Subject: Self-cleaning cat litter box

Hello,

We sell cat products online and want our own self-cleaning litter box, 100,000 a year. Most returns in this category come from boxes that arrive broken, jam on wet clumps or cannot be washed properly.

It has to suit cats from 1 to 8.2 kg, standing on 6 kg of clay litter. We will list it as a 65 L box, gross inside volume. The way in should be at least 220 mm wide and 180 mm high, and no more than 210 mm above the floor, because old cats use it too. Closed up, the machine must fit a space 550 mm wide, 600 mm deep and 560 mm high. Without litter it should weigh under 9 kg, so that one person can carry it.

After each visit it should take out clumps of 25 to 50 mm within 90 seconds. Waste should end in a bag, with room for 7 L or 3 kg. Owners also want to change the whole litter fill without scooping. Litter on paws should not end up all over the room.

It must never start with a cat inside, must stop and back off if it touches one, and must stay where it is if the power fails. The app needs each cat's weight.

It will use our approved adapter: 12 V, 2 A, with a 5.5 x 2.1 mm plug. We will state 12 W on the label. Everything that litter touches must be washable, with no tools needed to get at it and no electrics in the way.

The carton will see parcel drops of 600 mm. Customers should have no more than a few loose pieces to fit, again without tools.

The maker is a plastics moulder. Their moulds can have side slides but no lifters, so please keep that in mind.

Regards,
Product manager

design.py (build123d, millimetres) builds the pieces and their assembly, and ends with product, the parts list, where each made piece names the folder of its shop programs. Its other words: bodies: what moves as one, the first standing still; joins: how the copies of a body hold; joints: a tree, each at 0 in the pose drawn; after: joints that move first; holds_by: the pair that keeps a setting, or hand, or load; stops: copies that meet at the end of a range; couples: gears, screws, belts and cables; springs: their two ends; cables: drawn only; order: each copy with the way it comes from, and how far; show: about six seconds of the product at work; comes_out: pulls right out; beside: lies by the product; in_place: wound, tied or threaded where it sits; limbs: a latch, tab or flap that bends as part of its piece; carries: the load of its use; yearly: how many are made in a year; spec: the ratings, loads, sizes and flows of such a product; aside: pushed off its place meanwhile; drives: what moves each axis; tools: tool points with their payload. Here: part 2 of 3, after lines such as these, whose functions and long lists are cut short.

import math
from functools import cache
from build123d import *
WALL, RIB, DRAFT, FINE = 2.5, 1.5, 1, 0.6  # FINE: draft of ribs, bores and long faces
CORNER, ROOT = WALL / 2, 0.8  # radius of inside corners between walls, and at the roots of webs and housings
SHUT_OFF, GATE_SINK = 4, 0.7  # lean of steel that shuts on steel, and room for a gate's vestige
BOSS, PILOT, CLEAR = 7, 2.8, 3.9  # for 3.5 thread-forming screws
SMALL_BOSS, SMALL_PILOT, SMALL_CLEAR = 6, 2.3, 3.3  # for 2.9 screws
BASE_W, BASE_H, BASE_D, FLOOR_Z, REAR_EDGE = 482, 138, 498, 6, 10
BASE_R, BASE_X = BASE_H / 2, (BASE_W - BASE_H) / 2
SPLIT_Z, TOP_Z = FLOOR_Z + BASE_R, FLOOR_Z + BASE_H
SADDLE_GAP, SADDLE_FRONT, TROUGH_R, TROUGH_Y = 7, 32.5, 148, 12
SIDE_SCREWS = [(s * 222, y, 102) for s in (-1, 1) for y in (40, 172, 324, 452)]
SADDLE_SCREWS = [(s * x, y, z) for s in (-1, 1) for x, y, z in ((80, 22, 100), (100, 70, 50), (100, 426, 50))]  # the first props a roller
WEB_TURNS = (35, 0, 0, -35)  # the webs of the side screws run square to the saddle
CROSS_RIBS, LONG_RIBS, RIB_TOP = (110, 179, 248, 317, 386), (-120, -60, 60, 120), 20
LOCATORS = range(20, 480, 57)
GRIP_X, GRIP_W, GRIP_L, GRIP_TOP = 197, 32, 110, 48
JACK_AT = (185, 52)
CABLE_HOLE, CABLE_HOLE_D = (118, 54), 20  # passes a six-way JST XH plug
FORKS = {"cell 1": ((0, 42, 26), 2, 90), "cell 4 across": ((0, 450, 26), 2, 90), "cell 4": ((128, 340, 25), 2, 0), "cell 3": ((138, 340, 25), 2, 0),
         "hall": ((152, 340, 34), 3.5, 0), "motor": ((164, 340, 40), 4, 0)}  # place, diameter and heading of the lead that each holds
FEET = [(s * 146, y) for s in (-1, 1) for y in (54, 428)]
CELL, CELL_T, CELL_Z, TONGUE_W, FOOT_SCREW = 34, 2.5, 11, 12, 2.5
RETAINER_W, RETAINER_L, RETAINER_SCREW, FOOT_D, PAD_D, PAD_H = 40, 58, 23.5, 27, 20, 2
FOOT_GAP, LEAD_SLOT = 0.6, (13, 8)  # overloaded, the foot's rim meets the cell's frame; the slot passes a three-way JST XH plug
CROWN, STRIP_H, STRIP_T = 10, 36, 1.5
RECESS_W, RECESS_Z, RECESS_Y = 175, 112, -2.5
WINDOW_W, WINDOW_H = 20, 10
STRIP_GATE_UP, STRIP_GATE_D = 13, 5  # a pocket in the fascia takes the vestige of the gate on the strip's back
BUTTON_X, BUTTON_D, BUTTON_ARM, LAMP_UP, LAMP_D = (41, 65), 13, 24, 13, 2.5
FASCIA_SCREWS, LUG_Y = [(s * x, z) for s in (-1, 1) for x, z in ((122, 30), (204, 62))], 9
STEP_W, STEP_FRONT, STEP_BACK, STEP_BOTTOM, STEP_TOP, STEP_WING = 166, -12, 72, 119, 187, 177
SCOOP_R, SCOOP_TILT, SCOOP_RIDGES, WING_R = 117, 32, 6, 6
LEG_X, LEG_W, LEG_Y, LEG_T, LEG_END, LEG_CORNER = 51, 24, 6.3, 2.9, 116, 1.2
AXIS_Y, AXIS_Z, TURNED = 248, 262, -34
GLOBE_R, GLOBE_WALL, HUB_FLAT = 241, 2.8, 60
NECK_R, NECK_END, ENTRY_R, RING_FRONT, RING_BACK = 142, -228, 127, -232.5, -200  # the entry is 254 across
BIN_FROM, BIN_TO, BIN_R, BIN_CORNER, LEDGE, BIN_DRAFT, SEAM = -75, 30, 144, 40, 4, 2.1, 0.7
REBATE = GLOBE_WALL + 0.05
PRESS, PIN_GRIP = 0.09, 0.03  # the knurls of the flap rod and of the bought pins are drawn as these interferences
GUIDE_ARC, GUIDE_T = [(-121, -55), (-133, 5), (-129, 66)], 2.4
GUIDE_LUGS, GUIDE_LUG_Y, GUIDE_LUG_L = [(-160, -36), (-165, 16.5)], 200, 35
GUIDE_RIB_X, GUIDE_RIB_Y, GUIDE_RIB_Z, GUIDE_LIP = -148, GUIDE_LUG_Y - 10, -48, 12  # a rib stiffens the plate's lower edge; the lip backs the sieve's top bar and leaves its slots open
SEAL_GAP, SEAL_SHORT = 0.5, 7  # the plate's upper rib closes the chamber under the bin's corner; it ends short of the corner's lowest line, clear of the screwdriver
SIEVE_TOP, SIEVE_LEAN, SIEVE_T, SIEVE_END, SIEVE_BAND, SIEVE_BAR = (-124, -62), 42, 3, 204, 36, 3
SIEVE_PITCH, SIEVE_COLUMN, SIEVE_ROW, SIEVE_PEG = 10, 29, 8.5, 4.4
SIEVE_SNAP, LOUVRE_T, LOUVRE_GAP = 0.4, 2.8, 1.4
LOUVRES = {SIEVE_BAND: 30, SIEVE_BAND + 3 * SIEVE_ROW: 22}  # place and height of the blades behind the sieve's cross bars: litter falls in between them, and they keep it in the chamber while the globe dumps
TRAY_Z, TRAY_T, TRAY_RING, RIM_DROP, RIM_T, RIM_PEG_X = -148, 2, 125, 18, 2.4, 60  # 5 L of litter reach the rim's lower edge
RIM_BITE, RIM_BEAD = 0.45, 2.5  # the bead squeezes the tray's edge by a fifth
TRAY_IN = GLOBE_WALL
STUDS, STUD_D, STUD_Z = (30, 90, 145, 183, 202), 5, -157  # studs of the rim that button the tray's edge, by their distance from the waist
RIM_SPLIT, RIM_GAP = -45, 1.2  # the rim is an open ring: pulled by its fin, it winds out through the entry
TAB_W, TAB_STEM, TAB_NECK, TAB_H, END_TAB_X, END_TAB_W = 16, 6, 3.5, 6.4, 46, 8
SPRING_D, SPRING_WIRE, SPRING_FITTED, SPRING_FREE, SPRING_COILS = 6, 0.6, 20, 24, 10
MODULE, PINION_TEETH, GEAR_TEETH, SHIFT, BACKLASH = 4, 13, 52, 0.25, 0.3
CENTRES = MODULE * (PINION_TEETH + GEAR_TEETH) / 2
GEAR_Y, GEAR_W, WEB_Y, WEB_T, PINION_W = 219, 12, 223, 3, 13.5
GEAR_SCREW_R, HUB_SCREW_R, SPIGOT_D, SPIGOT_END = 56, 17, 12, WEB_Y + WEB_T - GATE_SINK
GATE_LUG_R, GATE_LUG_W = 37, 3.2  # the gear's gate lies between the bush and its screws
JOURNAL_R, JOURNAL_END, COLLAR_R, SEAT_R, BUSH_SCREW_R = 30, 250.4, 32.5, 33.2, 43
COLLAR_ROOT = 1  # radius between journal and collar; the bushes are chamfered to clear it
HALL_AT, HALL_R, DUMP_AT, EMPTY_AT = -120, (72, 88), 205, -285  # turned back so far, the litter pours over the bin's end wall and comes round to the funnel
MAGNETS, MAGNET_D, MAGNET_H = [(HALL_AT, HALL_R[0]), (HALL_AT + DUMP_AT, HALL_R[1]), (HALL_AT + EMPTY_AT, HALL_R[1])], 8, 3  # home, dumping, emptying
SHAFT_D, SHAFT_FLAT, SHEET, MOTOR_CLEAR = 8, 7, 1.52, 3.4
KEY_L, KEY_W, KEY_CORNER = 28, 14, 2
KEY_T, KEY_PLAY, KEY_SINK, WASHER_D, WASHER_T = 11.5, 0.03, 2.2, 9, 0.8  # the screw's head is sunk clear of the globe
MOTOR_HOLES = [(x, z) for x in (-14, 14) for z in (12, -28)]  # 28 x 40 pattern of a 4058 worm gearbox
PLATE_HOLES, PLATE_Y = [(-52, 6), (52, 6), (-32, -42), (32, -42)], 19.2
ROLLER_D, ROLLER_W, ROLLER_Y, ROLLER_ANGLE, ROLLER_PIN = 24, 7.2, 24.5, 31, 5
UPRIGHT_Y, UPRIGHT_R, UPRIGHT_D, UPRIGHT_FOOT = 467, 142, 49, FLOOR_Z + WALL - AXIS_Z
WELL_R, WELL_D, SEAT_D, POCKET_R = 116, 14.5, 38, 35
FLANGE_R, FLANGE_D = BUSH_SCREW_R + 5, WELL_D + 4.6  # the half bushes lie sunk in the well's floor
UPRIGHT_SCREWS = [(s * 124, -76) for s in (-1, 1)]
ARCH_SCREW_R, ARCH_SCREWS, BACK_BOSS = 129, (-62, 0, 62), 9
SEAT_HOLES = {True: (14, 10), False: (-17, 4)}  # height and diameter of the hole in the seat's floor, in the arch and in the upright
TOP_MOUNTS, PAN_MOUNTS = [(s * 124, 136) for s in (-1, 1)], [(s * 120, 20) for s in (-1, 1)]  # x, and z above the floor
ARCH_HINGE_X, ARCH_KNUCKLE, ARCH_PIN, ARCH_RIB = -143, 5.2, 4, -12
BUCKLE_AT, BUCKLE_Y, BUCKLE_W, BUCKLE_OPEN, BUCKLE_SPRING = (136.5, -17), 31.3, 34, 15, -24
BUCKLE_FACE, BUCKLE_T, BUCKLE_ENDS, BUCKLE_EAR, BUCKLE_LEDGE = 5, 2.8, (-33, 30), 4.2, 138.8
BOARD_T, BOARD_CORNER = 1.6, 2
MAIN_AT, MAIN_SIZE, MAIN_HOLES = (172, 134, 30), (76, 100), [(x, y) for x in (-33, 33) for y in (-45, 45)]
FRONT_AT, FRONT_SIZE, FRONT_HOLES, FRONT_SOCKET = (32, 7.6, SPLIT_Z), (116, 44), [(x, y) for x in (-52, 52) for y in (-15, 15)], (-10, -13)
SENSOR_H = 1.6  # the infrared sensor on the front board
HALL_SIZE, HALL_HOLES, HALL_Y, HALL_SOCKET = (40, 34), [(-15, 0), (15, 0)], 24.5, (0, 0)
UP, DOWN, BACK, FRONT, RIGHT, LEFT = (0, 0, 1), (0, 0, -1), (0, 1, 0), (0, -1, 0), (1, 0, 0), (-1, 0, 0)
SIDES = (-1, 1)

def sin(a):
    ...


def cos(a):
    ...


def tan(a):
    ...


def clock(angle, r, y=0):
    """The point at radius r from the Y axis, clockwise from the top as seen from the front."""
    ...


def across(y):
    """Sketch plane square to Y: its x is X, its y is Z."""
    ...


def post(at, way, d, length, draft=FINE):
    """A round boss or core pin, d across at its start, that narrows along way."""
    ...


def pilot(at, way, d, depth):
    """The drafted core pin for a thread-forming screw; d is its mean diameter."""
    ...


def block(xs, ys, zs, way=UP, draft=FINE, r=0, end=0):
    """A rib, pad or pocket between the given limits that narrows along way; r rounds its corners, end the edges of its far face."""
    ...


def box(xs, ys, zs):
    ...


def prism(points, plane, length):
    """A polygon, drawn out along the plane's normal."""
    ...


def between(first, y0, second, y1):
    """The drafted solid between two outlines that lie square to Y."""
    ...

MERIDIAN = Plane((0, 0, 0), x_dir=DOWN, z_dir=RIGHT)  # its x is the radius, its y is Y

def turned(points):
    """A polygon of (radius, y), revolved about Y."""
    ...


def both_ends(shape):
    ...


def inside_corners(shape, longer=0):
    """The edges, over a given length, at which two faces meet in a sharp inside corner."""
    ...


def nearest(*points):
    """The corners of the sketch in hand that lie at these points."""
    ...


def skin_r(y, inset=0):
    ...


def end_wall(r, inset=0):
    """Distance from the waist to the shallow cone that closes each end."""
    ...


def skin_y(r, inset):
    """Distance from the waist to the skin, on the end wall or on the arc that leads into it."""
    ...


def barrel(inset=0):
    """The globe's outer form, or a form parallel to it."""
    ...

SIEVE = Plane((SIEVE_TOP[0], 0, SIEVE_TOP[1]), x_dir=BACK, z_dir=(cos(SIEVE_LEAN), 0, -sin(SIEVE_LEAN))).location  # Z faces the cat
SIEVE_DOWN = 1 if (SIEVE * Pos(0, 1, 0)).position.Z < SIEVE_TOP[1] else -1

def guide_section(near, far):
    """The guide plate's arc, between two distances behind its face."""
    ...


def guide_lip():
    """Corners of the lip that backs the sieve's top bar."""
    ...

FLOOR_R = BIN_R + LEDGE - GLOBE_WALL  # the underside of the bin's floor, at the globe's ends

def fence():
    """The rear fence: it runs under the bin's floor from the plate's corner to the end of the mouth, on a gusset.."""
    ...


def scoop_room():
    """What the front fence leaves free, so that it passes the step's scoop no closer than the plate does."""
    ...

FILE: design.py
def lip_outline():
    """The lip runs out to the shell at both ends, so that no litter leaves the chamber past it."""
    top, tip, tip_back, top_back = (Vector(corner) for corner in guide_lip())
    corners = [top_back] + [tip_back + (top - tip) * f for f in (0.7, 0.5, 0.3, 0.15, 0)]
    edge = [(skin_y(corner.length, GLOBE_WALL + 0.4), corner.Y) for corner in corners]
    return prism(edge + [(-y, z) for y, z in edge[::-1]], Plane.YZ.offset(-GLOBE_R), GLOBE_R)


def seal_rib():
    """The guide plate's upper rib follows the bin's corner with its draft."""
    centre, root = BIN_R + BIN_CORNER, GUIDE_ARC[2][0]
    x, _, z = clock(BIN_FROM + math.degrees(math.asin(BIN_CORNER / centre)), centre)
    radius = lambda y: BIN_CORNER - LEDGE + GLOBE_WALL - BIN_DRAFT * (1 - abs(y) / end_wall(BIN_R))
    top = lambda y: z - math.sqrt(radius(y) ** 2 - SEAL_SHORT**2) - SEAL_GAP
    ys, length = (-GUIDE_RIB_Y, 0, GUIDE_RIB_Y), root - x - SEAL_SHORT
    with BuildPart() as p:
        for at, more in ((root, length * tan(FINE)), (root - length, 0)):
            with BuildSketch(Plane.YZ.offset(at)):
                Polygon(*[(y, top(y) - RIB - more) for y in ys], *[(y, top(y) + more) for y in ys[::-1]], align=None)
        loft(ruled=True)
    return p.part


def make_guide_plate():
    end, low = end_wall(BIN_R, GLOBE_WALL + 0.3), GUIDE_ARC[0][1]
    back = GUIDE_ARC[2][0] - GUIDE_T - 1
    floor = lambda r: math.sqrt(r**2 - back**2)
    ledge, r = end - REBATE - 0.3, FLOOR_R
    edge = [(end, low), (end, floor(r - LEDGE) - 1), (ledge, floor(r - LEDGE) - 1), (ledge, floor(r)), (0, floor(r + BIN_DRAFT))]
    with BuildPart() as p:
        add(guide_section(0, GUIDE_T))
        add(prism(edge + [(-y, z) for y, z in edge[-2::-1]], Plane.YZ.offset(-GLOBE_R), GLOBE_R), mode=Mode.INTERSECT)
        add(prism(guide_lip(), across(GLOBE_R), 2 * GLOBE_R) & lip_outline())
        add([shape - scoop_room() for shape in both_ends(fence())])
        behind = guide_section(1, 50)
        add([block((GUIDE_RIB_X, -124), (-GUIDE_RIB_Y, GUIDE_RIB_Y), (GUIDE_RIB_Z - 1.1, GUIDE_RIB_Z + 1.1), LEFT) & behind, seal_rib() & behind])
        lean = GUIDE_LUG_L * tan(FINE)
        for x, z in GUIDE_LUGS:
            for s in SIDES:
                add(block((x - 5, x + GUIDE_LUG_L), (s * (GUIDE_LUG_Y - WALL - lean), s * (GUIDE_LUG_Y + lean - 0.02)), (z - 6, z + 6), LEFT) & behind)
            add(post((x, -GLOBE_R, z), BACK, CLEAR + 0.1, 2 * GLOBE_R, 0), mode=Mode.SUBTRACT)
    return p.part


def sieve_depth(x, inset=0):
    """From the sieve's top bar to the shell, x from the waist."""
    along = -SIEVE_TOP[0] * sin(SIEVE_LEAN) - SIEVE_TOP[1] * cos(SIEVE_LEAN)
    aside = -SIEVE_TOP[0] * cos(SIEVE_LEAN) + SIEVE_TOP[1] * sin(SIEVE_LEAN) + SIEVE_T / 2
    return math.sqrt(skin_r(abs(x), GLOBE_WALL + 0.6 + inset) ** 2 - aside**2) - along


def sieve_outline(inset):
    """The half oval in which the sieve's plane meets the shell."""
    end = SIEVE_END - inset
    curve = [(end * f, SIEVE_DOWN * sieve_depth(end * f, inset)) for f in (-1, -0.985, -0.96, -0.92, -0.86, -0.75, -0.6, -0.4, -0.2, 0, 0.2, 0.4, 0.6, 0.75, 0.86, 0.92, 0.96, 0.985, 1)]
    top = SIEVE_DOWN * (inset - 2)
    with BuildSketch() as s:
        with BuildLine():
            Spline(*curve)
            Polyline(curve[-1], (end, top), (-end, top), curve[0])
        make_face()
    return s.sketch


def make_sieve():
    with BuildSketch() as slots:
        add(sieve_outline(5))
        with Locations(*[(0, SIEVE_DOWN * depth) for depth in LOUVRES]):
            Rectangle(2 * SIEVE_END, SIEVE_BAR, mode=Mode.SUBTRACT)
        with Locations((0, SIEVE_DOWN * SIEVE_BAND / 2)):  # the comb along the top
            with GridLocations(SIEVE_PITCH, 0, 39, 1):
                Rectangle(SIEVE_BAR, SIEVE_BAND, mode=Mode.SUBTRACT)
        for column in range(-6, 7):  # bars with staggered cross arms
            with Locations((column * SIEVE_COLUMN, SIEVE_DOWN * (SIEVE_BAND + 40))):
                Rectangle(SIEVE_BAR, 80, mode=Mode.SUBTRACT)
            with Locations(*[(column * SIEVE_COLUMN, SIEVE_DOWN * (SIEVE_BAND + row * SIEVE_ROW)) for row in range(1 + column % 2, 8, 2)]):
                Rectangle(2 * SIEVE_COLUMN - 16, SIEVE_BAR, mode=Mode.SUBTRACT)
    with BuildPart() as p:
        with BuildSketch():
            add(sieve_outline(0))
            add([f for f in slots.faces() if f.area > 40], mode=Mode.SUBTRACT)
        extrude(amount=SIEVE_T / 2, both=True)
        r, end = SIEVE_PEG / 2, SIEVE_END + 6  # top bar, whose pointed ends are the pegs
        add(Rot(0, 0, 90) * turned([(0, -end), (0.7, -end), (r, 2.4 - end), (r, end - 2.4), (0.7, end), (0, end)]))
        for depth, height in LOUVRES.items():  # they run out to the shell at both ends
            blade = block((1 - SIEVE_END, SIEVE_END - 1), (SIEVE_DOWN * depth - LOUVRE_T / 2, SIEVE_DOWN * depth + LOUVRE_T / 2), (-SIEVE_T / 2 - height, -SIEVE_T / 2), DOWN)
            add(blade & SIEVE.inverse() * barrel(GLOBE_WALL + LOUVRE_GAP))
    return p.part


def dish(inset):
    """The tray's form: the shell's lower part, with a round plateau in the middle."""
    top = 14 - GLOBE_R + inset
    with BuildPart() as p:
        add(barrel(inset))
        add(post((0, 0, top), DOWN, TRAY_RING + 2 * inset - 16, 20, -25), mode=Mode.SUBTRACT)
    return p.part


def studs(d, draft):
    """Upright pins through the tray's wall, all round its edge."""
    spots = [(math.sqrt(skin_r(y, TRAY_IN + TRAY_T / 2) ** 2 - STUD_Z**2), y) for y in STUDS]
    return [post((s * x, t * y, TRAY_Z), DOWN, d, RIM_DROP, draft) for x, y in spots for s in SIDES for t in SIDES]


def side_tabs(w, low, high):
    return [box((s * BIN_R, s * GLOBE_R), (-w / 2, w / 2), (TRAY_Z + low, TRAY_Z + high)) for s in SIDES]


def end_tabs(more, low=0):
    w = END_TAB_W / 2 + more
    return [block((s * END_TAB_X - w, s * END_TAB_X + w), (t * 190, t * GLOBE_R), (TRAY_Z + low, TRAY_Z + TAB_H), UP, DRAFT) for s in SIDES for t in SIDES]


def make_tray():
    with BuildPart() as p:
        add(dish(TRAY_IN))
        reach = (-GLOBE_R, GLOBE_R)  # up to its edge, with T-shaped pull tabs at the sides and locating tabs at the ends
        add(box(reach, reach, (-GLOBE_R, TRAY_Z)) + [*side_tabs(TAB_STEM, 0, TAB_NECK), *side_tabs(TAB_W, TAB_NECK, TAB_H), *end_tabs(0)], mode=Mode.INTERSECT)
        add([dish(TRAY_IN + TRAY_T), *studs(STUD_D + 0.3, 0)], mode=Mode.SUBTRACT)
    return p.part


RIM_IN = TRAY_IN + TRAY_T + 0.05


def rim_split():
    return block((BIN_R, GLOBE_R), (RIM_SPLIT - RIM_GAP / 2 - 0.2, RIM_SPLIT + RIM_GAP / 2 + 0.2), (TRAY_Z - RIM_DROP, TRAY_Z + RIM_T), DOWN)


def make_tray_rim():
    reach = (-GLOBE_R, GLOBE_R)
    with BuildPart() as p:
        add(barrel(GLOBE_WALL + 0.3) & box(reach, reach, (TRAY_Z, TRAY_Z + RIM_T)))
        add(barrel(RIM_IN - RIM_BITE) & box(reach, reach, (TRAY_Z - RIM_BEAD, TRAY_Z)))
        add(side_tabs(TAB_W + 1, -RIM_BEAD, TAB_H) + end_tabs(0.5, -RIM_BEAD), mode=Mode.SUBTRACT)
        add(barrel(RIM_IN) & box(reach, reach, (TRAY_Z - RIM_DROP, TRAY_Z + RIM_T)))
        add([stud & barrel(GLOBE_WALL + 0.3) for stud in studs(STUD_D + 0.1, FINE)])
        add([barrel(RIM_IN + RIM_T), rim_split()], mode=Mode.SUBTRACT)
        foot = math.sqrt(skin_r(-RIM_SPLIT, RIM_IN + RIM_T) ** 2 - (TRAY_Z - RIM_DROP + 2) ** 2)
        add(block((foot, GLOBE_R), (RIM_SPLIT - 5.2, RIM_SPLIT - 3), (TRAY_Z - RIM_DROP + 1, TRAY_Z + RIM_T - 0.5)) & barrel(RIM_IN + 1))  # fin
    return p.part


# ======== Drive and rear bearing
def gear_outline(teeth, shift, thinner, first):
    """Involute teeth at 20 degrees; the first one stands at that clock angle."""
    pitch = MODULE * teeth / 2
    base, root, tip = pitch * cos(20), pitch + MODULE * (shift - 1.25) - thinner, pitch + MODULE * (shift + 1) - thinner
    involute = lambda r: math.degrees(math.sqrt(max(r / base, 1) ** 2 - 1) - math.acos(min(base / r, 1)))
    thick = MODULE * (math.pi / 2 + 2 * shift * tan(20)) - BACKLASH - 2 * thinner
    half = lambda r: math.degrees(thick / 2 / pitch) + involute(pitch) - involute(r)
    start = max(base, root)
    radii = [start + (tip - start) * f for f in (0, 0.15, 0.4, 0.7, 1)]
    at = lambda a, r: (r * sin(a), r * cos(a))
    edges = []
    for k in range(teeth):
        a, step = first + k * 360 / teeth, 360 / teeth
        for s in SIDES:
            edges.append(Edge.make_spline([Vector(at(a + s * half(r), r)) for r in radii]))
            if root < base:
                edges.append(Edge.make_line(at(a + s * half(root), root), at(a + s * half(base), base)))
        edges.append(Edge.make_line(at(a - half(tip), tip), at(a + half(tip), tip)))
        edges.append(Edge.make_line(at(a + half(root), root), at(a + step - half(root), root)))
    return Wire(edges)


def gear_coring(teeth, shift, less, first):
    """A star that follows the teeth from inside and keeps their walls even."""
    pitch = MODULE * (teeth / 2 + shift)
    low, high, step = pitch - 1.25 * MODULE - 2.2 - less, pitch - less, 360 / teeth
    corners = [(s * math.degrees((w - less) / r), r) for s, w, r in ((-1, 1.9, low), (-1, 0.8, high), (1, 0.8, high), (1, 1.9, low))]
    return Wire.make_polygon([(r * sin(first + k * step + a), r * cos(first + k * step + a)) for k in range(teeth) for a, r in corners])


def make_globe_gear():
    first, back, web = 180 / GEAR_TEETH, GEAR_Y + GEAR_W, WEB_Y + WEB_T
    outline = lambda thinner: gear_outline(GEAR_TEETH, -SHIFT, thinner, first)
    core = lambda less: gear_coring(GEAR_TEETH, -SHIFT, less, first)
    with BuildPart() as p:
        add(between(outline(GEAR_W * tan(FINE)), GEAR_Y, outline(0), back))
        add([between(core(0), GEAR_Y, core(0.05), WEB_Y), between(core(0.08), web, core(0), back)], mode=Mode.SUBTRACT)
        thrust = UPRIGHT_Y + WELL_D - 0.3 - AXIS_Y
        add(turned([(JOURNAL_R, web), (JOURNAL_R + 2.8, web), (JOURNAL_R + 2.7, thrust), (JOURNAL_R + 0.15, thrust)]))
        add(block((-GATE_LUG_W / 2, GATE_LUG_W / 2), (web, thrust), (JOURNAL_R + 1, GATE_LUG_R + GATE_LUG_W / 2), BACK, FINE, GATE_LUG_W))
        add([Rot(0, a, 0) * block((-0.9, 0.9), (GEAR_Y + 0.5, WEB_Y), (26, 93), FRONT) for a in range(30, 360, 60)])
        for a, r in MAGNETS:
            add(post(clock(a, r, web), BACK, MAGNET_D + 4, back - web))
            add([post(clock(a, r, back), FRONT, MAGNET_D + 0.1, MAGNET_H, 0), post(clock(a, r, back), FRONT, MAGNET_D - 2, back - web)], mode=Mode.SUBTRACT)
        holes = [(0, 0, SPIGOT_D + 0.1)] + [(a, GEAR_SCREW_R, CLEAR) for a in range(0, 360, 60)] + [(a, HUB_SCREW_R, CLEAR) for a in range(0, 360, 120)]
        add([post(clock(a, r, WEB_Y), BACK, d, WEB_T, 0) for a, r, d in holes], mode=Mode.SUBTRACT)
    return p.part


def make_stub_shaft():
    web = WEB_Y + WEB_T
    lean = (JOURNAL_END - web) * tan(FINE)
    with BuildPart() as p:
        add(turned([(0, web), (JOURNAL_R - lean, web), (JOURNAL_R, JOURNAL_END), (COLLAR_R, JOURNAL_END), (COLLAR_R, JOURNAL_END + 3), (JOURNAL_R - 3, JOURNAL_END + 3), (JOURNAL_R - 3.1 - lean, web + 3), (0, web + 3)]))
        collar, floor = inside_corners(p.part).sort_by(SortBy.LENGTH, reverse=True)
        fillet(floor, 1.5)
        fillet(collar, COLLAR_ROOT)
        add([post(clock(a, HUB_SCREW_R, web), BACK, CLEAR, 3, 0) for a in range(0, 360, 120)], mode=Mode.SUBTRACT)
    return p.part


def make_hub_cap():
    wall, height, r = end_wall(0, GLOBE_WALL), 13, 28
    with BuildPart() as p:
        with BuildSketch(MERIDIAN):
            Polygon((0, wall - height), (r - 2, wall - height), (r, wall), (r - 2, wall), (r - 3.7, wall - height + 2), (0, wall - height + 2), align=None)
            fillet(vertices().filter_by(lambda v: 20 < v.X and v.Y < wall - 5), 2)
        revolve(axis=Axis.Y)
        for a in range(0, 360, 120):
            add(post(clock(a, HUB_SCREW_R, wall - height + 1), BACK, BOSS + 0.3, height - 1))
            add(pilot(clock(a, HUB_SCREW_R, wall), FRONT, PILOT, height - 1.8), mode=Mode.SUBTRACT)
    return p.part


def make_half_bush():
    """The lower half, about the upright's origin; the upper one is the same piece."""
    front, end = FLANGE_D - 2, JOURNAL_END + AXIS_Y - UPRIGHT_Y - 0.3
    bore = JOURNAL_R + 0.15
    with BuildPart() as p:
        add(turned([(bore - 0.18, WELL_D), (SEAT_R - 0.1, WELL_D), (SEAT_R, front), (FLANGE_R, front), (FLANGE_R, FLANGE_D), (SEAT_R, FLANGE_D), (SEAT_R - (end - FLANGE_D) * tan(FINE), end),
                    (bore + 0.8 * COLLAR_ROOT, end), (bore, end - 0.8 * COLLAR_ROOT)]))
        add(block((-60, 60), (WELL_D, end), (-60, -0.3), BACK), mode=Mode.INTERSECT)
        add([post(clock(a, BUSH_SCREW_R, front), BACK, SMALL_CLEAR, 2, 0) for a in (135, 225)], mode=Mode.SUBTRACT)
    return p.part


def flatted(play, y0, y1):
    """The motor shaft's section: 8 mm with a flat."""
    return post((0, y0, 0), BACK, SHAFT_D + play, y1 - y0, 0) - box((-5, 5), (y0, y1), (SHAFT_FLAT - SHAFT_D / 2 + play / 2, 5))


def key_pocket():
    w, h = (v / 2 + 0.1 + KEY_T * tan(FINE) for v in (KEY_L, KEY_W))
    return block((-w, w), (0, KEY_T), (-h, h), BACK, FINE, KEY_CORNER)


def make_pinion():
    outline = lambda thinner: gear_outline(PINION_TEETH, SHIFT, thinner, 0)
    core = lambda less: gear_coring(PINION_TEETH, SHIFT, less, 0)
    with BuildPart() as p:
        add(between(outline(0), 0, outline(PINION_W * tan(FINE)), PINION_W))
        add(between(core(0.12), 3.6, core(0), PINION_W), mode=Mode.SUBTRACT)
        add(block((-KEY_L / 2 - WALL, KEY_L / 2 + WALL), (3.6, PINION_W), (-KEY_W / 2 - WALL, KEY_W / 2 + WALL), BACK, FINE, KEY_CORNER + WALL))
        add([flatted(0.1, KEY_T, PINION_W), key_pocket()], mode=Mode.SUBTRACT)
    return p.part


def key_sink():
    return post((0, 0, KEY_T), DOWN, WASHER_D + 0.6, KEY_SINK)


def make_drive_key():
    """A metal bar that takes the torque from the whole length of the shaft's flat."""
    w, h = (v / 2 + KEY_T * tan(FINE) for v in (KEY_L, KEY_W))
    with BuildPart() as p:
        add(block((-w, w), (-h, h), (0, KEY_T), DOWN, FINE, KEY_CORNER + 0.1))
        r, flat = SHAFT_D / 2 + KEY_PLAY, SHAFT_FLAT - SHAFT_D / 2 + KEY_PLAY
        add(post((0, 0, KEY_T), DOWN, 2 * r, KEY_T, -0.52) - block((-5, 5), (flat, 6), (0, KEY_T), DOWN, 0.52), mode=Mode.SUBTRACT)
        add([block((s * (r + 3.5), s * (KEY_L / 2 - WALL)), (3 - KEY_W / 2, KEY_W / 2 - 3), (0, KEY_T - 3), UP, DRAFT, 1) for s in SIDES], mode=Mode.SUBTRACT)
        add(key_sink(), mode=Mode.SUBTRACT)
    return p.part


PLATE_OUTLINE, PLATE_CORNER, PLATE_BORE = [(-60, 20), (-60, -2), (-38, -50), (38, -50), (60, -2), (60, 20)], 5, 14


def make_motor_plate():
    with BuildPart() as p:
        with BuildSketch():
            Polygon(*PLATE_OUTLINE, align=None)
            fillet(vertices(), PLATE_CORNER)
            Circle(PLATE_BORE / 2, mode=Mode.SUBTRACT)
            with Locations(*MOTOR_HOLES):
                Circle(MOTOR_CLEAR / 2, mode=Mode.SUBTRACT)
            with Locations(*PLATE_HOLES):
                Circle(CLEAR / 2, mode=Mode.SUBTRACT)
        extrude(amount=SHEET)
    return p.part


def make_gearmotor():
    """4058 worm gearmotor with encoder: shaft on the Y axis, mounting face at y = 0."""
    with BuildPart() as p:
        with BuildSketch(Plane.XZ):
            with Locations((0, -9)):
                RectangleRounded(40, 58, 5)
        extrude(amount=-26)
        add(post((0, 0, 0), FRONT, PLATE_BORE - 0.2, 1.5, 0))
        add([post((6, 14, -38), DOWN, 27.7, 52, 0), post((6, 14, -90), DOWN, 26, 12, 0), box((14, 24), (6, 20), (-101, -95))])
        add([post((0, -2, 0), BACK, SHAFT_D + 0.1, 24, 0)] + [post((x, 0, z), BACK, 3, 7, 0) for x, z in MOTOR_HOLES], mode=Mode.SUBTRACT)
    return p.part


def make_gearmotor_shaft():
    with BuildPart() as p:
        add([flatted(0, KEY_SINK + 0.2, PINION_W), post((0, PINION_W, 0), BACK, SHAFT_D, PLATE_Y + SHEET + 21.9 - PINION_W, 0)])
        add(post((0, KEY_SINK, 0), BACK, 4, 10, 0), mode=Mode.SUBTRACT)
    return p.part


def make_roller():  # the rim's sides lie behind the hub's faces, and one of them carries the gate
    r, w, bore = ROLLER_D / 2, ROLLER_W / 2, ROLLER_PIN / 2 + 0.1
    half = [(bore, w), (bore + 2.2, w), (bore + 2.3, 1.2), (r - 2.5, 1.2), (r - 2.4, w - GATE_SINK), (r - 0.08, w - GATE_SINK)]
    with BuildPart() as p:
        add(turned(half + [(r, 0)] + [(x, -y) for x, y in half[::-1]]))
    return p.part


# ======== Upright and arch
LEAN = UPRIGHT_D * tan(DRAFT)


def housing_outline(upper, inset):
    r = UPRIGHT_R - inset
    if not upper:
        return Wire.make_polygon([(-r, -inset), (-r, UPRIGHT_FOOT + inset), (r, UPRIGHT_FOOT + inset), (r, -inset)])
    x = math.sqrt(r**2 - inset**2)
    return Wire([Edge.make_three_point_arc((x, inset), (0, r), (-x, inset)), Edge.make_line((-x, inset), (x, inset))])


@cache
def housing_form(upper, inset):
    """Upright or arch as a solid, with the gear's well and the bearing's seat."""
    with BuildPart() as p:
        add(between(housing_outline(upper, inset + LEAN - inset * tan(DRAFT)), inset, housing_outline(upper, inset), UPRIGHT_D))
        if not inset:
            fillet([e for e in p.edges() if abs((e @ 0.5).Z) > 5 and (e @ 0.5).Y < UPRIGHT_D - 1], WALL)
        seat_r, flange_r = SEAT_R + inset, FLANGE_R + CORNER + inset
        well, flange, floor = (WELL_R - 2 + inset, WELL_D + inset), (flange_r, FLANGE_D + inset), (seat_r - (SEAT_D - FLANGE_D) * tan(FINE), SEAT_D + inset)
        with BuildSketch(MERIDIAN):
            Polygon((0, -1), (WELL_R + inset, -1), well, (flange_r + 0.3, WELL_D + inset), flange, (seat_r, FLANGE_D + inset), floor, (0, SEAT_D + inset), align=None)
            if not inset:
                fillet(nearest(well, flange, floor), CORNER)
        revolve(axis=Axis.Y, mode=Mode.SUBTRACT)
        if not upper:
            pocket = post((0, -1, -CENTRES), BACK, 2 * (POCKET_R + inset), WELL_D + 1 + inset, DRAFT)
            add(pocket if inset else pocket.fillet(CORNER, pocket.edges().sort_by(Axis.Y)[-1:]), mode=Mode.SUBTRACT)
    return p.part


def housing_screws(upper):
    return [clock(a, ARCH_SCREW_R)[::2] for a in ARCH_SCREWS] if upper else UPRIGHT_SCREWS


SCREW_FLOOR = UPRIGHT_D - BACK_BOSS - WALL


def screw_wells(upper):
    return [post((x, 0, z), BACK, 8.2, SCREW_FLOOR) for x, z in housing_screws(upper)]


def buckle_notch(upper):
    low, high = (-5, BUCKLE_AT[1] + BUCKLE_ENDS[1] + 2) if upper else (BUCKLE_AT[1] + BUCKLE_ENDS[0] - 2, 5)
    cuts = [(BUCKLE_LEDGE - 0.35, low)] + [(BUCKLE_LEDGE - 3, 4)] * upper
    return [block((x, UPRIGHT_R + 5), (BUCKLE_Y - BUCKLE_W / 2 - 0.4, UPRIGHT_D), (z, high), FRONT) for x, z in cuts]


def knuckle_relief(upper):
    """Room for the other half's knuckle."""
    at, way = ((ARCH_HINGE_X, 0, 0), BACK) if upper else ((ARCH_HINGE_X, UPRIGHT_D, 0), FRONT)
    return post(at, way, 2 * ARCH_KNUCKLE + 1.2, UPRIGHT_D / 2 + 0.3 * upper)


def housing(upper):
    with BuildPart() as p:
        add(housing_form(upper, 0))
        add(housing_form(upper, WALL), mode=Mode.SUBTRACT)
        fillet(inside_corners(p.part), CORNER)
        for x, z in housing_screws(upper):
            add(post((x, 1, z), BACK, 12.2, SCREW_FLOOR + WALL - 1))
            add(post((x, SCREW_FLOOR, z), BACK, CLEAR, WALL, 0), mode=Mode.SUBTRACT)
        add(screw_wells(upper), mode=Mode.SUBTRACT)
        for a in (-45, 45) if upper else (135, 225):  # bosses for the half bush
            add(post(clock(a, BUSH_SCREW_R, FLANGE_D + 1), BACK, SMALL_BOSS + 0.2, 9.5))
            add(pilot(clock(a, BUSH_SCREW_R, FLANGE_D), BACK, SMALL_PILOT, 8.6), mode=Mode.SUBTRACT)
        for a in (0,) if upper else (110, 180):  # ribs from the seat to the well's floor
            add((Rot(0, a, 0) * block((-0.9, 0.9), (WELL_D + 1, SEAT_D - 8), (SEAT_R + 1, 88), BACK)) & housing_form(upper, 1))
        z, d = SEAT_HOLES[upper]
        add([*buckle_notch(upper), knuckle_relief(upper), post((0, SEAT_D, z), BACK, d, WALL, 0)], mode=Mode.SUBTRACT)
    return p.part


HALL = Rot(0, HALL_AT, 0) * Pos(0, HALL_Y + BOARD_T, sum(HALL_R) / 2) * Rot(90, 0, 0)  # its Z faces the gear
BUCKLE = Pos(BUCKLE_AT[0], BUCKLE_Y, BUCKLE_AT[1])
SPRING_SEAT = BUCKLE_AT[0] + BUCKLE_FACE - SPRING_FITTED

def make_upright():
    with BuildPart() as p:
        add(housing(False))
        add(post((ARCH_HINGE_X, UPRIGHT_D / 2, 0), FRONT, 2 * ARCH_KNUCKLE, UPRIGHT_D / 2))
        add(post((ARCH_HINGE_X, 0, 0), BACK, ARCH_PIN - PIN_GRIP, UPRIGHT_D, 0), mode=Mode.SUBTRACT)
        add(block((LEAN + 1 - UPRIGHT_R, -WELL_R + 2), (1, UPRIGHT_D - 4), (ARCH_RIB - 1, ARCH_RIB + 1), BACK) & housing_form(False, 1))  # rib behind the hinge
        # collar round the motor shaft; bosses for motor plate, base and Hall board
        add(post((0, WELL_D + 1, -CENTRES), FRONT, 19, WELL_D + 0.5 - PINION_W))
        add(post((0, 0, -CENTRES), BACK, 14.5, WELL_D + WALL, 0), mode=Mode.SUBTRACT)
        for x, z in PLATE_HOLES:
            add(post((x, 1, z - CENTRES), BACK, BOSS + 0.4, PLATE_Y - 1))
            add(pilot((x, PLATE_Y, z - CENTRES), FRONT, PILOT, PLATE_Y - WALL), mode=Mode.SUBTRACT)
        add([post((x, 1, z - AXIS_Z), BACK, BOSS + 0.5, 13) for x, z in TOP_MOUNTS])
        add([pilot((x, 0, z - AXIS_Z), BACK, PILOT, 12) for x, z in TOP_MOUNTS] + [post((x, 0, z - AXIS_Z), BACK, CLEAR, WALL, 0) for x, z in PAN_MOUNTS], mode=Mode.SUBTRACT)
        for x, y in HALL_HOLES:
            add(HALL * post((x, y, BOARD_T + HALL_Y - WELL_D - 1), DOWN, SMALL_BOSS + 0.2, HALL_Y - WELL_D - 1))
            add(HALL * pilot((x, y, BOARD_T), UP, SMALL_PILOT, HALL_Y - WELL_D - 1.5), mode=Mode.SUBTRACT)
        add(post((CABLE_HOLE[0], 0, CABLE_HOLE[1] - AXIS_Z), BACK, CABLE_HOLE_D, WALL, 0), mode=Mode.SUBTRACT)
        # the buckle's pivot, and a channel that seats its spring and stops its tail
        x, z = BUCKLE_AT
        face = BUCKLE_Y - BUCKLE_W / 2 - 0.4
        add(post((x, 1, z), BACK, ARCH_PIN + 4.2, face - 1))
        add(post((x, face, z), FRONT, ARCH_PIN - PIN_GRIP, face, 0), mode=Mode.SUBTRACT)
        low, half = z + BUCKLE_SPRING, SPRING_D / 2 + 0.7
        stop = x + (BUCKLE_FACE + (BUCKLE_SPRING - half - 2) * sin(BUCKLE_OPEN)) / cos(BUCKLE_OPEN)
        add(block((SPRING_SEAT - 2.4, stop + 0.15), (1, BUCKLE_Y + 5), (low - half - 2.2, low + half + 2.2), BACK))
        add(block((SPRING_SEAT - 0.05, stop + 2), (WALL, BUCKLE_Y + 5), (low - half, low + half), FRONT), mode=Mode.SUBTRACT)
    return p.part


def arch_swing():
    """The arch folds right over, until its back lies on the base's flank."""
    x, z = ARCH_HINGE_X + BASE_X, AXIS_Z - SPLIT_Z
    touch = BASE_R + UPRIGHT_R - (UPRIGHT_Y + UPRIGHT_D - BASE_D + REAR_EDGE + BASE_R * tan(DRAFT)) * tan(DRAFT)
    return round(math.degrees(math.atan2(z, x) + math.acos((touch**2 - x**2 - z**2 - ARCH_HINGE_X**2) / (-2 * ARCH_HINGE_X * math.hypot(x, z)))), 2)


ARCH_OPEN = arch_swing()


def make_arch():
    with BuildPart() as p:
        add(housing(True))
        length = UPRIGHT_D / 2 - 0.3
        add(post((ARCH_HINGE_X, UPRIGHT_D, 0), FRONT, 2 * ARCH_KNUCKLE, length))
        add(post((ARCH_HINGE_X, 0, 0), BACK, ARCH_PIN + 0.25, UPRIGHT_D, 0), mode=Mode.SUBTRACT)
        # raised bar on the well's floor
        add(block((44, 56), (WELL_D - 1, WELL_D + 0.5), (46, 98), FRONT, 5, 2))
    return p.part


def back_plate(upper):
    with BuildPart() as p:
        add(between(housing_outline(upper, 0), UPRIGHT_D, housing_outline(upper, 0.15), UPRIGHT_D + WALL))
        if not upper:
            fillet(edges().filter_by(lambda e: e.length < 5).sort_by(Axis.Z)[:2], WALL)
        lip = between(housing_outline(upper, WALL + 0.2), UPRIGHT_D, housing_outline(upper, WALL + 0.3), UPRIGHT_D - 3)
        lip = lip.fillet(CORNER, lip.edges().filter_by(lambda e: e.length < 5))
        lip -= between(housing_outline(upper, WALL + 1.8), UPRIGHT_D, housing_outline(upper, WALL + 1.7), UPRIGHT_D - 3)
        add(lip - [box((s * 120, s * 150), (0, UPRIGHT_D), (z, 20)) for s, z in ((-1, -12), (1, -58))])
        for x, z in housing_screws(upper):
            add(post((x, UPRIGHT_D, z), FRONT, BOSS + 0.3, BACK_BOSS))
            add(pilot((x, UPRIGHT_D - BACK_BOSS, z), BACK, PILOT, BACK_BOSS + 0.5), mode=Mode.SUBTRACT)
        add(post((ARCH_HINGE_X, UPRIGHT_D, 0), BACK, 2 * ARCH_KNUCKLE + 1, WALL, 0), mode=Mode.SUBTRACT)
        if not upper:
            for x, z in PAN_MOUNTS:  # deep wells for the screws that go on into the floor pan
                add(post((x, UPRIGHT_D + 1, z - AXIS_Z), FRONT, 12.2, UPRIGHT_D + 1 - WALL))
                add([post((x, UPRIGHT_D + WALL, z - AXIS_Z), FRONT, 8.4, UPRIGHT_D - WALL), post((x, 0, z - AXIS_Z), BACK, CLEAR, 2 * WALL, 0)], mode=Mode.SUBTRACT)
            add(post((BUCKLE_AT[0], UPRIGHT_D, BUCKLE_AT[1]), BACK, ARCH_PIN + 0.1, WALL, 0), mode=Mode.SUBTRACT)
    return p.part


def make_upright_back():
    return back_plate(False)


def make_arch_back():
    return back_plate(True)


HOOK_Z = WALL + (UPRIGHT_D - BUCKLE_Y + BUCKLE_W / 2) * tan(DRAFT) + 0.25 - BUCKLE_AT[1]


def make_buckle():
    w, (low, high), face = BUCKLE_W / 2, BUCKLE_ENDS, BUCKLE_FACE
    ledge = BUCKLE_LEDGE - BUCKLE_AT[0]
    with BuildPart() as p:
        add(block((face, face + BUCKLE_T), (-w, w), (low, high), RIGHT, 3, 3))
        add([block((face + BUCKLE_T, face + BUCKLE_T + 0.6), (4 - w, w - 4), (z, z + 1.5), RIGHT, 10) for z in (low + 3, low + 7, low + 11)])  # thumb ridges
        # hook with its ramp, stop, ears and spring spigot
        add(prism([(face, HOOK_Z - 0.05), (face, HOOK_Z + 4.6), (ledge, HOOK_Z + 4.4), (ledge - 3.6, HOOK_Z + 0.7), (ledge - 3.6, HOOK_Z + 0.05)], across(w - 3), 2 * w - 6))
        add(block((ledge - 0.05, face), (3 - w, w - 3), (-BUCKLE_AT[1] - 3.2, -BUCKLE_AT[1] - 1), LEFT))
        for s in SIDES:
            add(block((-BUCKLE_EAR, face), (s * (w - 3), s * w), (-BUCKLE_EAR, BUCKLE_EAR), LEFT))
        add(post((0, -w, 0), BACK, ARCH_PIN + 0.25, BUCKLE_W, 0), mode=Mode.SUBTRACT)
        add(post((face, 0, BUCKLE_SPRING), LEFT, SPRING_D - 2 * SPRING_WIRE - 0.5, 4, 3))
    return p.part


# ======== Base
@cache
def base_form(up, inset):
    """The upper (1) or lower (-1) half of the base as a solid, drafted at both ends."""
    r = BASE_R - inset
    front, back = -10 * bool(inset), BASE_D - inset
    with BuildPart() as p:
        with BuildSketch(across(front)):
            with Locations((0, SPLIT_Z)):
                SlotOverall(2 * (BASE_X + r), 2 * r)
        extrude(amount=front - back - 5)
        rise = BASE_R + 1
        add(prism([(front, SPLIT_Z), (back, SPLIT_Z), (back - rise * tan(DRAFT), SPLIT_Z + up * rise), (front + rise * tan(FINE), SPLIT_Z + up * rise)], Plane.YZ.offset(-BASE_W), 2 * BASE_W), mode=Mode.INTERSECT)
        fillet([e for e in p.faces().sort_by(Axis.Y)[-1].edges() if abs((e @ 0.5).Z - SPLIT_Z) > 1], REAR_EDGE - inset)
    return p.part


def bay(grow=0, reach=UPRIGHT_D):
    """The upright's place in the rear of the base."""
    w = UPRIGHT_R - LEAN + 0.3
    return block((-w - grow, w + grow), (UPRIGHT_Y - grow, UPRIGHT_Y + reach), (AXIS_Z + UPRIGHT_FOOT + LEAN - grow, AXIS_Z), BACK, -DRAFT)


@cache
def saddle(grow):
    """The dish in which the globe turns, with the trough for its neck."""
    front, back, low = SADDLE_FRONT - grow, UPRIGHT_Y - WALL + grow, TOP_Z * tan(FINE)
    with BuildPart() as p:
        add(Pos(0, AXIS_Y, AXIS_Z) * barrel(-SADDLE_GAP - grow))
        add(prism([(front + low, 0), (back - low, 0), (back, TOP_Z + 1), (front, TOP_Z + 1)], Plane.YZ.offset(-BASE_W), 2 * BASE_W), mode=Mode.INTERSECT)
        neck = post((0, 0, AXIS_Z), BACK, 2 * (TROUGH_R + grow), SADDLE_FRONT + 10, 0)
        add(neck & prism([(TROUGH_Y - grow + low, 0), (60, 0), (60, TOP_Z + 1), (TROUGH_Y - grow, TOP_Z + 1)], Plane.YZ.offset(-BASE_W), 2 * BASE_W))
    return p.part


ROLLERS = [(x, ROLLER_Y, AXIS_Z + z) for x, y, z in (clock(180 - s * ROLLER_ANGLE, NECK_R + ROLLER_D / 2) for s in SIDES)]
ROLLER_PIN_Y, ROLLER_PIN_L = SADDLE_FRONT - 16, 16
MOUNT_FACE, MOUNT_W = UPRIGHT_Y - WALL + 0.3, 9


def top_pockets():
    """What is open to the top: the rollers' pockets, the step's sockets, the pockets that sink the mount screws' heads, the pinion's notch, and the trough behind the globe."""
    r, w = ROLLER_D / 2 + 1.5, ROLLER_W / 2 + GATE_SINK
    out = [block((x - r, x + r), (y - w, y + w), (z - r, TOP_Z + 1), DOWN, FINE, 1.8, CORNER) for x, y, z in ROLLERS]
    for x in (-LEG_X, LEG_X):
        out.append(block((x - LEG_W / 2 - 0.3, x + LEG_W / 2 + 0.3), (LEG_Y - 0.3, LEG_Y + LEG_T + 0.3), (LEG_END - 1, TOP_Z), DOWN, FINE, LEG_CORNER + 0.2, ROOT))
        slot = LEG_T / 2 + CORNER + (TOP_Z - STEP_BOTTOM) * tan(SHUT_OFF)  # for the leg's web; it flares, as cavity and core shut on each other here
        out.append(block((x - slot, x + slot), (-8, LEG_Y + 2.2), (STEP_BOTTOM, TOP_Z), DOWN, SHUT_OFF))
    out += [block((x - MOUNT_W / 2, x + MOUNT_W / 2), (MOUNT_FACE - 10, MOUNT_FACE), (z - MOUNT_W / 2, TOP_Z), DOWN) for x, z in TOP_MOUNTS]
    for z, r in ((AXIS_Z - CENTRES, POCKET_R), (AXIS_Z, TROUGH_R)):  # the trough clears the globe's rear wall as the loaded upright leans back
        out.append(post((0, UPRIGHT_Y - 6, z), BACK, 2 * r, 8, 0) & box((-BASE_X, BASE_X), (0, BASE_D), (0, min(z, TOP_Z + 1))))
    return out


def wedge_root():
    """What fills the narrow gap in which the saddle runs out into the bay's wall, up to a round root."""
    wall = block((-BASE_W, BASE_W), (UPRIGHT_Y - WALL - 0.7, BASE_D), (0, TOP_Z), DOWN)
    gap = box((-BASE_X, BASE_X), (UPRIGHT_Y - 15, UPRIGHT_Y), (SPLIT_Z - 15, TOP_Z - WALL + 1)) - Pos(0, AXIS_Y, AXIS_Z) * barrel(-SADDLE_GAP - WALL) - wall
    tip = gap.edges().filter_by(lambda e: abs(e.center().X) < 1 and SPLIT_Z < e.center().Z < TOP_Z - 15 and e.center().Y > UPRIGHT_Y - 5)
    return gap - gap.fillet(0.5, tip)


def make_base_top():
    with BuildPart() as p:
        add(base_form(1, 0) + (saddle(WALL) & box((-BASE_X, BASE_X), (0, UPRIGHT_Y), (0, SPLIT_Z + 1))))
        add([saddle(0), bay()], mode=Mode.SUBTRACT)
        bay_wall = block((-UPRIGHT_R - WALL - 0.3, UPRIGHT_R + WALL + 0.3), (UPRIGHT_Y - WALL - 0.7, BASE_D + 5), (SPLIT_Z, TOP_Z), DOWN)
        add(base_form(1, WALL) - saddle(WALL) - bay_wall, mode=Mode.SUBTRACT)
        wedge = lambda e: e.center().Y > UPRIGHT_Y - 5 and abs(e.center().X) < 100
        fillet([e for e in inside_corners(p.part, 5) if not wedge(e)], CORNER)
        add(wedge_root())
        # housings of the rollers, the step's legs and the mount screws, screw bosses and the webs that tie them to the saddle
        r = ROLLER_D / 2 + 1.5 + WALL
        inner = [block((x - r, x + r), (ROLLER_PIN_Y + 0.5, SADDLE_FRONT), (z - r, TOP_Z - 1), DOWN) for x, y, z in ROLLERS]
        inner += [block((x - LEG_W / 2 - 2.6, x + LEG_W / 2 + 2.6), (LEG_Y - 2.6, TROUGH_Y), (LEG_END - 3, TOP_Z - 1), DOWN) for x in (-LEG_X, LEG_X)]
        for (x, y, z), turn in zip(SIDE_SCREWS, 2 * WEB_TURNS):
            web = block((-90, 25), (-1.2, 1.2), (z + 1, TOP_Z), DOWN)
            inner.append(Pos(x, y, 0) * Rot(0, 0, 180 + turn if x < 0 else -turn) * web & base_form(1, 1))
        add([shape - saddle(1) for shape in inner])
        fillet([e for e in inside_corners(p.part) if any(shape.is_inside(e @ 0.5, 0.01) for shape in inner)], ROOT)
        inner = [block((x - MOUNT_W / 2 - 2, x + MOUNT_W / 2 + 2), (MOUNT_FACE - 10, MOUNT_FACE + 1), (z - MOUNT_W / 2 - 2, TOP_Z - 1), DOWN) for x, z in TOP_MOUNTS]
        inner += [post((x, y, z), UP, BOSS, 40, -FINE) & (base_form(1, 1) + box((-BASE_X, BASE_X), (0, BASE_D), (0, SPLIT_Z))) for x, y, z in SIDE_SCREWS + SADDLE_SCREWS]
        add([shape - saddle(1) for shape in inner])
        add(top_pockets(), mode=Mode.SUBTRACT)
        add([pilot((x, y, z), UP, PILOT, 14.5) for x, y, z in SIDE_SCREWS + SADDLE_SCREWS], mode=Mode.SUBTRACT)
        add([post((x, ROLLER_PIN_Y, z), BACK, ROLLER_PIN - PIN_GRIP, ROLLER_PIN_L + 1, 0) for x, y, z in ROLLERS], mode=Mode.SUBTRACT)
        add([post((x, UPRIGHT_Y, z), FRONT, CLEAR, 4, 0) for x, z in TOP_MOUNTS], mode=Mode.SUBTRACT)
    return p.part


def pan_pockets(grow):
    """What is open to the floor: the load cells' nests and the carrying grips."""
    out = []
    for x, y in FEET:
        for w, length, top, r in ((RETAINER_W, RETAINER_L, CELL_Z, 1), (CELL, CELL, CELL_Z + CELL_T, 0.3), (CELL - 9, CELL - 9, CELL_Z + CELL_T + 4, 1)):  # r: the play all round, which the corner's radius takes up
            half, reach = w / 2 + r + grow, length / 2 + r + grow
            out.append(block((x - half, x + half), (y - reach, y + reach), (FLOOR_Z - 1, top + grow), UP, FINE, 1.5 + grow, 0 if grow else r - 0.1))
    for s in SIDES:
        out.append(block((s * GRIP_X - GRIP_W / 2 - grow, s * GRIP_X + GRIP_W / 2 + grow), (AXIS_Y - GRIP_L / 2 - grow, AXIS_Y + GRIP_L / 2 + grow), (FLOOR_Z - 1, GRIP_TOP + grow), UP, 3, 10 + grow, WALL + grow))
    return out


def pan_wells(grow):
    """The wells of the base's screws rise up to the top's bosses, most of them past the split."""
    return [post((x, y, z - WALL + grow), DOWN, 7.6 + 1.6 * grow, z - WALL + grow, -FINE) for x, y, z in SIDE_SCREWS + SADDLE_SCREWS]


JACK_Y = BASE_D - (SPLIT_Z - JACK_AT[1]) * tan(DRAFT)


def make_floor_pan():
    floor, edge = FLOOR_Z + WALL, BASE_W / 2 - WALL
    posts = [(MAIN_AT[0] + x, MAIN_AT[1] + y, MAIN_AT[2]) for x, y in MAIN_HOLES]
    clamps = [(x, y + s * RETAINER_SCREW, CELL_Z) for x, y in FEET for s in SIDES]
    with BuildPart() as p:
        add(base_form(-1, 0))
        bay_wall = block((-UPRIGHT_R - WALL - 0.3, UPRIGHT_R + WALL + 0.3), (UPRIGHT_Y - WALL - 0.7, BASE_D + 5), (FLOOR_Z, SPLIT_Z))
        add([base_form(-1, WALL) - bay_wall - pan_pockets(WALL), bay()], mode=Mode.SUBTRACT)
        fillet(inside_corners(p.part), CORNER)
        add([well & (base_form(-1, 1) + box((-edge, edge), (0, BASE_D), (SPLIT_Z, TOP_Z))) for well in pan_wells(WALL)])
        for x, z in FASCIA_SCREWS:  # lugs for the fascia
            lean = (z - FLOOR_Z) * tan(FINE)
            add(block((x - 8, x + 8), (LUG_Y - lean, LUG_Y + WALL + lean), (FLOOR_Z, z + 6)) & base_form(-1, 1))
        fillet(inside_corners(p.part), ROOT)
        # ribs, the lugs' gussets, posts for the board, ribs that locate the top, forks for the leads
        inner = [block((-BASE_X - 6, BASE_X + 6), (y - 0.9, y + 0.9), (floor - 1, RIB_TOP)) for y in CROSS_RIBS]
        inner += [block((x - 0.9, x + 0.9), (LUG_Y + 16, UPRIGHT_Y - 2), (floor - 1, RIB_TOP)) for x in LONG_RIBS]
        for x, z in FASCIA_SCREWS:
            inner.append(block((x + math.copysign(5.5, x), x + math.copysign(8.2, x)), (LUG_Y + 1, LUG_Y + 13), (FLOOR_Z, z - 6)) & base_form(-1, 1))
        inner += [post(at, DOWN, SMALL_BOSS, MAIN_AT[2], -FINE) & base_form(-1, 1) for at in posts]
        inner += [post((x, y, z + 1), UP, SMALL_BOSS + 0.2, 9) for x, y, z in clamps]
        inner += [block((x - 3.8, x + 3.8), (UPRIGHT_Y - 14.5, UPRIGHT_Y - 1), (floor - 1, z + 3.6)) for x, z in PAN_MOUNTS]
        for s in SIDES:
            for y in LOCATORS:
                inner.append(block((s * (edge - 5), s * (edge + 1.5)), (y - 0.95, y + 0.95), (SPLIT_Z - 28, SPLIT_Z)) & base_form(-1, 1))
                inner.append(block((s * (edge - 4.5), s * (edge - 0.25)), (y - 0.6, y + 0.6), (SPLIT_Z, SPLIT_Z + 3)))
        for (x, y, z), d, turn in FORKS.values():
            fork = block((-d / 2 - 2.6, d / 2 + 2.6), (-1.1, 1.1), (floor - 1, z + d + 1)) - block((-d / 2 - 0.1, d / 2 + 0.1), (-2, 2), (z - d / 2 - 0.2, z + d + 2), UP, -FINE)
            inner.append(Pos(x, y, 0) * Rot(0, 0, turn) * fork)
        add(inner)
        add(pan_pockets(0) + pan_wells(0) + [saddle(WALL + 0.3)], mode=Mode.SUBTRACT)
        holes = [pilot(at, DOWN, SMALL_PILOT, 10 if at[0] > MAIN_AT[0] else 20) for at in posts] + [pilot(at, UP, SMALL_PILOT, 8.2) for at in clamps]
        w, length = LEAD_SLOT
        holes += [block((x - w / 2, x + w / 2), (y + 8 - length / 2, y + 8 + length / 2), (CELL_Z + CELL_T + 3, CELL_Z + CELL_T + WALL + 4), UP, 0, 1.5) for x, y in FEET]
        holes += [block((x - 1.7, x + 1.7), (UPRIGHT_Y - 12.5, UPRIGHT_Y - WALL), (FLOOR_Z, z - 3.6)) for x, z in PAN_MOUNTS]
        holes += [post(at, DOWN, CLEAR, WALL, 0) for at in SIDE_SCREWS + SADDLE_SCREWS]
        holes += [post((x, 0, z), BACK, CLEAR, LUG_Y + 5, 0) for x, z in FASCIA_SCREWS]
        add(holes + pan_rear_holes(), mode=Mode.SUBTRACT)
    return p.part


def pan_rear_holes():
    holes = [pilot((x, UPRIGHT_Y, z), FRONT, PILOT, 12.5) for x, z in PAN_MOUNTS]
    return holes + [post((CABLE_HOLE[0], UPRIGHT_Y, CABLE_HOLE[1]), FRONT, CABLE_HOLE_D, 4), post((JACK_AT[0], BASE_D, JACK_AT[1]), FRONT, 8.3, 4)]


def cushion(profile):
    """A section of (distance from the centre line, y), swept round the base's stadium."""
    with BuildPart() as p:
        for s in SIDES:
            with BuildSketch(Plane((s * BASE_X, 0, SPLIT_Z), x_dir=(0, 0, s), z_dir=(-s, 0, 0))):
                add(profile)
            revolve(axis=Axis((s * BASE_X, 0, SPLIT_Z), BACK), revolution_arc=180)
            with BuildSketch(Plane((s * BASE_X, 0, SPLIT_Z), x_dir=(0, 0, s), z_dir=(-s, 0, 0))):
                add(profile)
            extrude(amount=2 * BASE_X)
    return p.part


@cache
def fascia_form(inset):
    flat, r = STRIP_H / 2 + 2, BASE_R - inset
    with BuildSketch() as s:
        with BuildLine():
            Polyline((r, 0), (0, 0), (0, inset - CROWN), (flat, inset - CROWN))
            TangentArc((flat, inset - CROWN), (r, inset - 3.4), tangent=(1, 0))
            Line((r, inset - 3.4), (r, 0))
        make_face()
        if not inset:
            fillet(s.vertices().group_by(Axis.X)[-1].sort_by(Axis.Y)[0], 2.8)
    return cushion(s.sketch)


def stadium(x, z, w, h, ys, way=BACK, draft=FINE):
    return block((x - w / 2, x + w / 2), ys, (z - h / 2, z + h / 2), way, draft, h)


def step_recess(grow):
    return block((-RECESS_W / 2 - grow, RECESS_W / 2 + grow), (-CROWN - 1, RECESS_Y + grow), (RECESS_Z - grow, TOP_Z + 20), BACK, 8, 10 + grow)


STRIP_Y = STRIP_T - CROWN
FASCIA_IN = STRIP_Y + WALL
BUTTON_Y = FASCIA_IN + 5.5


def make_fascia():
    with BuildPart() as p:
        add(fascia_form(0))
        add(fascia_form(WALL) - step_recess(WALL) - stadium(0, SPLIT_Z, 2 * BASE_X + STRIP_H + 3, STRIP_H + 3, (-CROWN, FASCIA_IN), BACK, 20), mode=Mode.SUBTRACT)
        # lip that enters the base
        r = BASE_R - WALL - 0.2
        lip = stadium(0, SPLIT_Z, 2 * (BASE_X + r), 2 * r, (-2, 5)) - stadium(0, SPLIT_Z, 2 * (BASE_X + r - 1.8), 2 * r - 3.6, (-2, 5), BACK, -FINE)
        add(lip - block((-RECESS_W / 2, RECESS_W / 2), (-3, 6), (RECESS_Z, TOP_Z), FRONT))
        add([step_recess(0), stadium(0, SPLIT_Z, 2 * BASE_X + STRIP_H + 0.4, STRIP_H + 0.4, (-CROWN, STRIP_Y))], mode=Mode.SUBTRACT)
        add([block((x - LEG_T / 2 - 0.5, x + LEG_T / 2 + 0.5), (-CROWN, 1), (STEP_BOTTOM, TOP_Z + 1), BACK) for x in (-LEG_X, LEG_X)], mode=Mode.SUBTRACT)
        # bosses for the pan's lugs, the front board and the buttons
        bosses = [(x, z, LUG_Y, BOSS, PILOT) for x, z in FASCIA_SCREWS]
        bosses += [(FRONT_AT[0] + x, FRONT_AT[2] + z, FRONT_AT[1] - BOARD_T, SMALL_BOSS, SMALL_PILOT) for x, z in FRONT_HOLES]
        bosses += [(x, SPLIT_Z - BUTTON_ARM, BUTTON_Y, 4.8, 1.75) for x in BUTTON_X]
        for x, z, top, d, hole in bosses:
            add(post((x, top, z), FRONT, d, top - FASCIA_IN + 2, -FINE) & (fascia_form(1) + box((-BASE_W, BASE_W), (-1, 20), (0, TOP_Z))) - stadium(0, SPLIT_Z, BASE_W - 90, STRIP_H + 2, (-CROWN, STRIP_Y + 1)))
            add(pilot((x, top, z), FRONT, hole, min(top - FASCIA_IN + 1.2 * (d < 5), 13)), mode=Mode.SUBTRACT)
        # openings, with seats for the flanges of window and light pipes that leave room for their gates
        room = 2 * GATE_SINK
        add([stadium(0, SPLIT_Z, WINDOW_W + 4 + room, WINDOW_H + 4 + room, (STRIP_Y, STRIP_Y + 1.2)), stadium(0, SPLIT_Z, WINDOW_W, WINDOW_H, (STRIP_Y, FASCIA_IN))], mode=Mode.SUBTRACT)
        for x in BUTTON_X:
            add([post((x, STRIP_Y, z), BACK, d, depth, 0) for z, d, depth in ((SPLIT_Z, BUTTON_D + 0.8, WALL), (SPLIT_Z + LAMP_UP, LAMP_D + 0.2, WALL), (SPLIT_Z + LAMP_UP, LAMP_D + 2.4 + room, 1.2))], mode=Mode.SUBTRACT)
        add(post((0, STRIP_Y, SPLIT_Z + STRIP_GATE_UP), BACK, STRIP_GATE_D, GATE_SINK), mode=Mode.SUBTRACT)
        # a blade keeps the sensor's own light, thrown back by the window, off its receiver
        add(block((-0.7, 0.7), (STRIP_Y + 1.2, FRONT_AT[1] - BOARD_T - SENSOR_H - 0.4), (SPLIT_Z - WINDOW_H / 2 - 2, SPLIT_Z + WINDOW_H / 2 + 2), BACK))
    return p.part


def make_control_strip():
    with BuildPart() as p:
        with BuildSketch():
            SlotOverall(2 * BASE_X + STRIP_H, STRIP_H)
            SlotOverall(WINDOW_W + 0.2, WINDOW_H + 0.2, mode=Mode.SUBTRACT)
            with Locations(*[(x, 0) for x in BUTTON_X]):
                Circle(BUTTON_D / 2 + 0.3, mode=Mode.SUBTRACT)
                with Locations((0, LAMP_UP)):
                    Circle(LAMP_D / 2 + 0.1, mode=Mode.SUBTRACT)
        extrude(amount=STRIP_T)
    return p.part


def make_sensor_window():
    with BuildPart() as p:
        with BuildSketch():
            SlotOverall(WINDOW_W, WINDOW_H)
        extrude(amount=STRIP_T, taper=DRAFT)
        with BuildSketch():
            SlotOverall(WINDOW_W + 4, WINDOW_H + 4)
        extrude(amount=-1.15)
    return p.part


def make_light_pipe():
    with BuildPart() as p:
        add([post((0, 0, 0), UP, LAMP_D, STRIP_T), post((0, 0, 0), DOWN, LAMP_D + 2.4, 1.15), post((0, 0, 0), DOWN, LAMP_D, 12)])
    return p.part


SWITCH_H, SWITCH_GAP, SWITCH_TRAVEL = 5.1, 0.45, 0.25  # a 6 x 6 tactile switch on its solder
STEM_END = FRONT_AT[1] - BOARD_T - SWITCH_H - SWITCH_GAP


def make_button():
    """Cap on a flex arm; Z points out of the fascia, from the face of its boss."""
    top = BUTTON_Y + CROWN + 0.6
    with BuildPart() as p:
        with BuildSketch():
            Circle(BUTTON_D / 2)
            with Locations((0, -BUTTON_ARM / 2)):
                Rectangle(5, BUTTON_ARM)
            with Locations((0, -BUTTON_ARM)):
                Circle(3.5)
                Circle(1.25, mode=Mode.SUBTRACT)
        extrude(amount=-1.2)
        add(post((0, 0, 0), UP, BUTTON_D, top, DRAFT))
        fillet(p.edges().group_by(Axis.Z)[-1], 0.8)
        add(post((0, 0, -1.2), UP, BUTTON_D - 3, top - 0.4, DRAFT), mode=Mode.SUBTRACT)
        add(post((0, 0, top - 1), DOWN, 2.8, top - 1 + STEM_END - BUTTON_Y))  # stem
    return p.part


SCOOP = Pos(0, STEP_BACK, AXIS_Z - SCOOP_R) * Rot(-SCOOP_TILT, 0, 0)  # at the scoop's lip, Y down its slope
SCOOP_CURVE = SCOOP_R / cos(SCOOP_TILT)
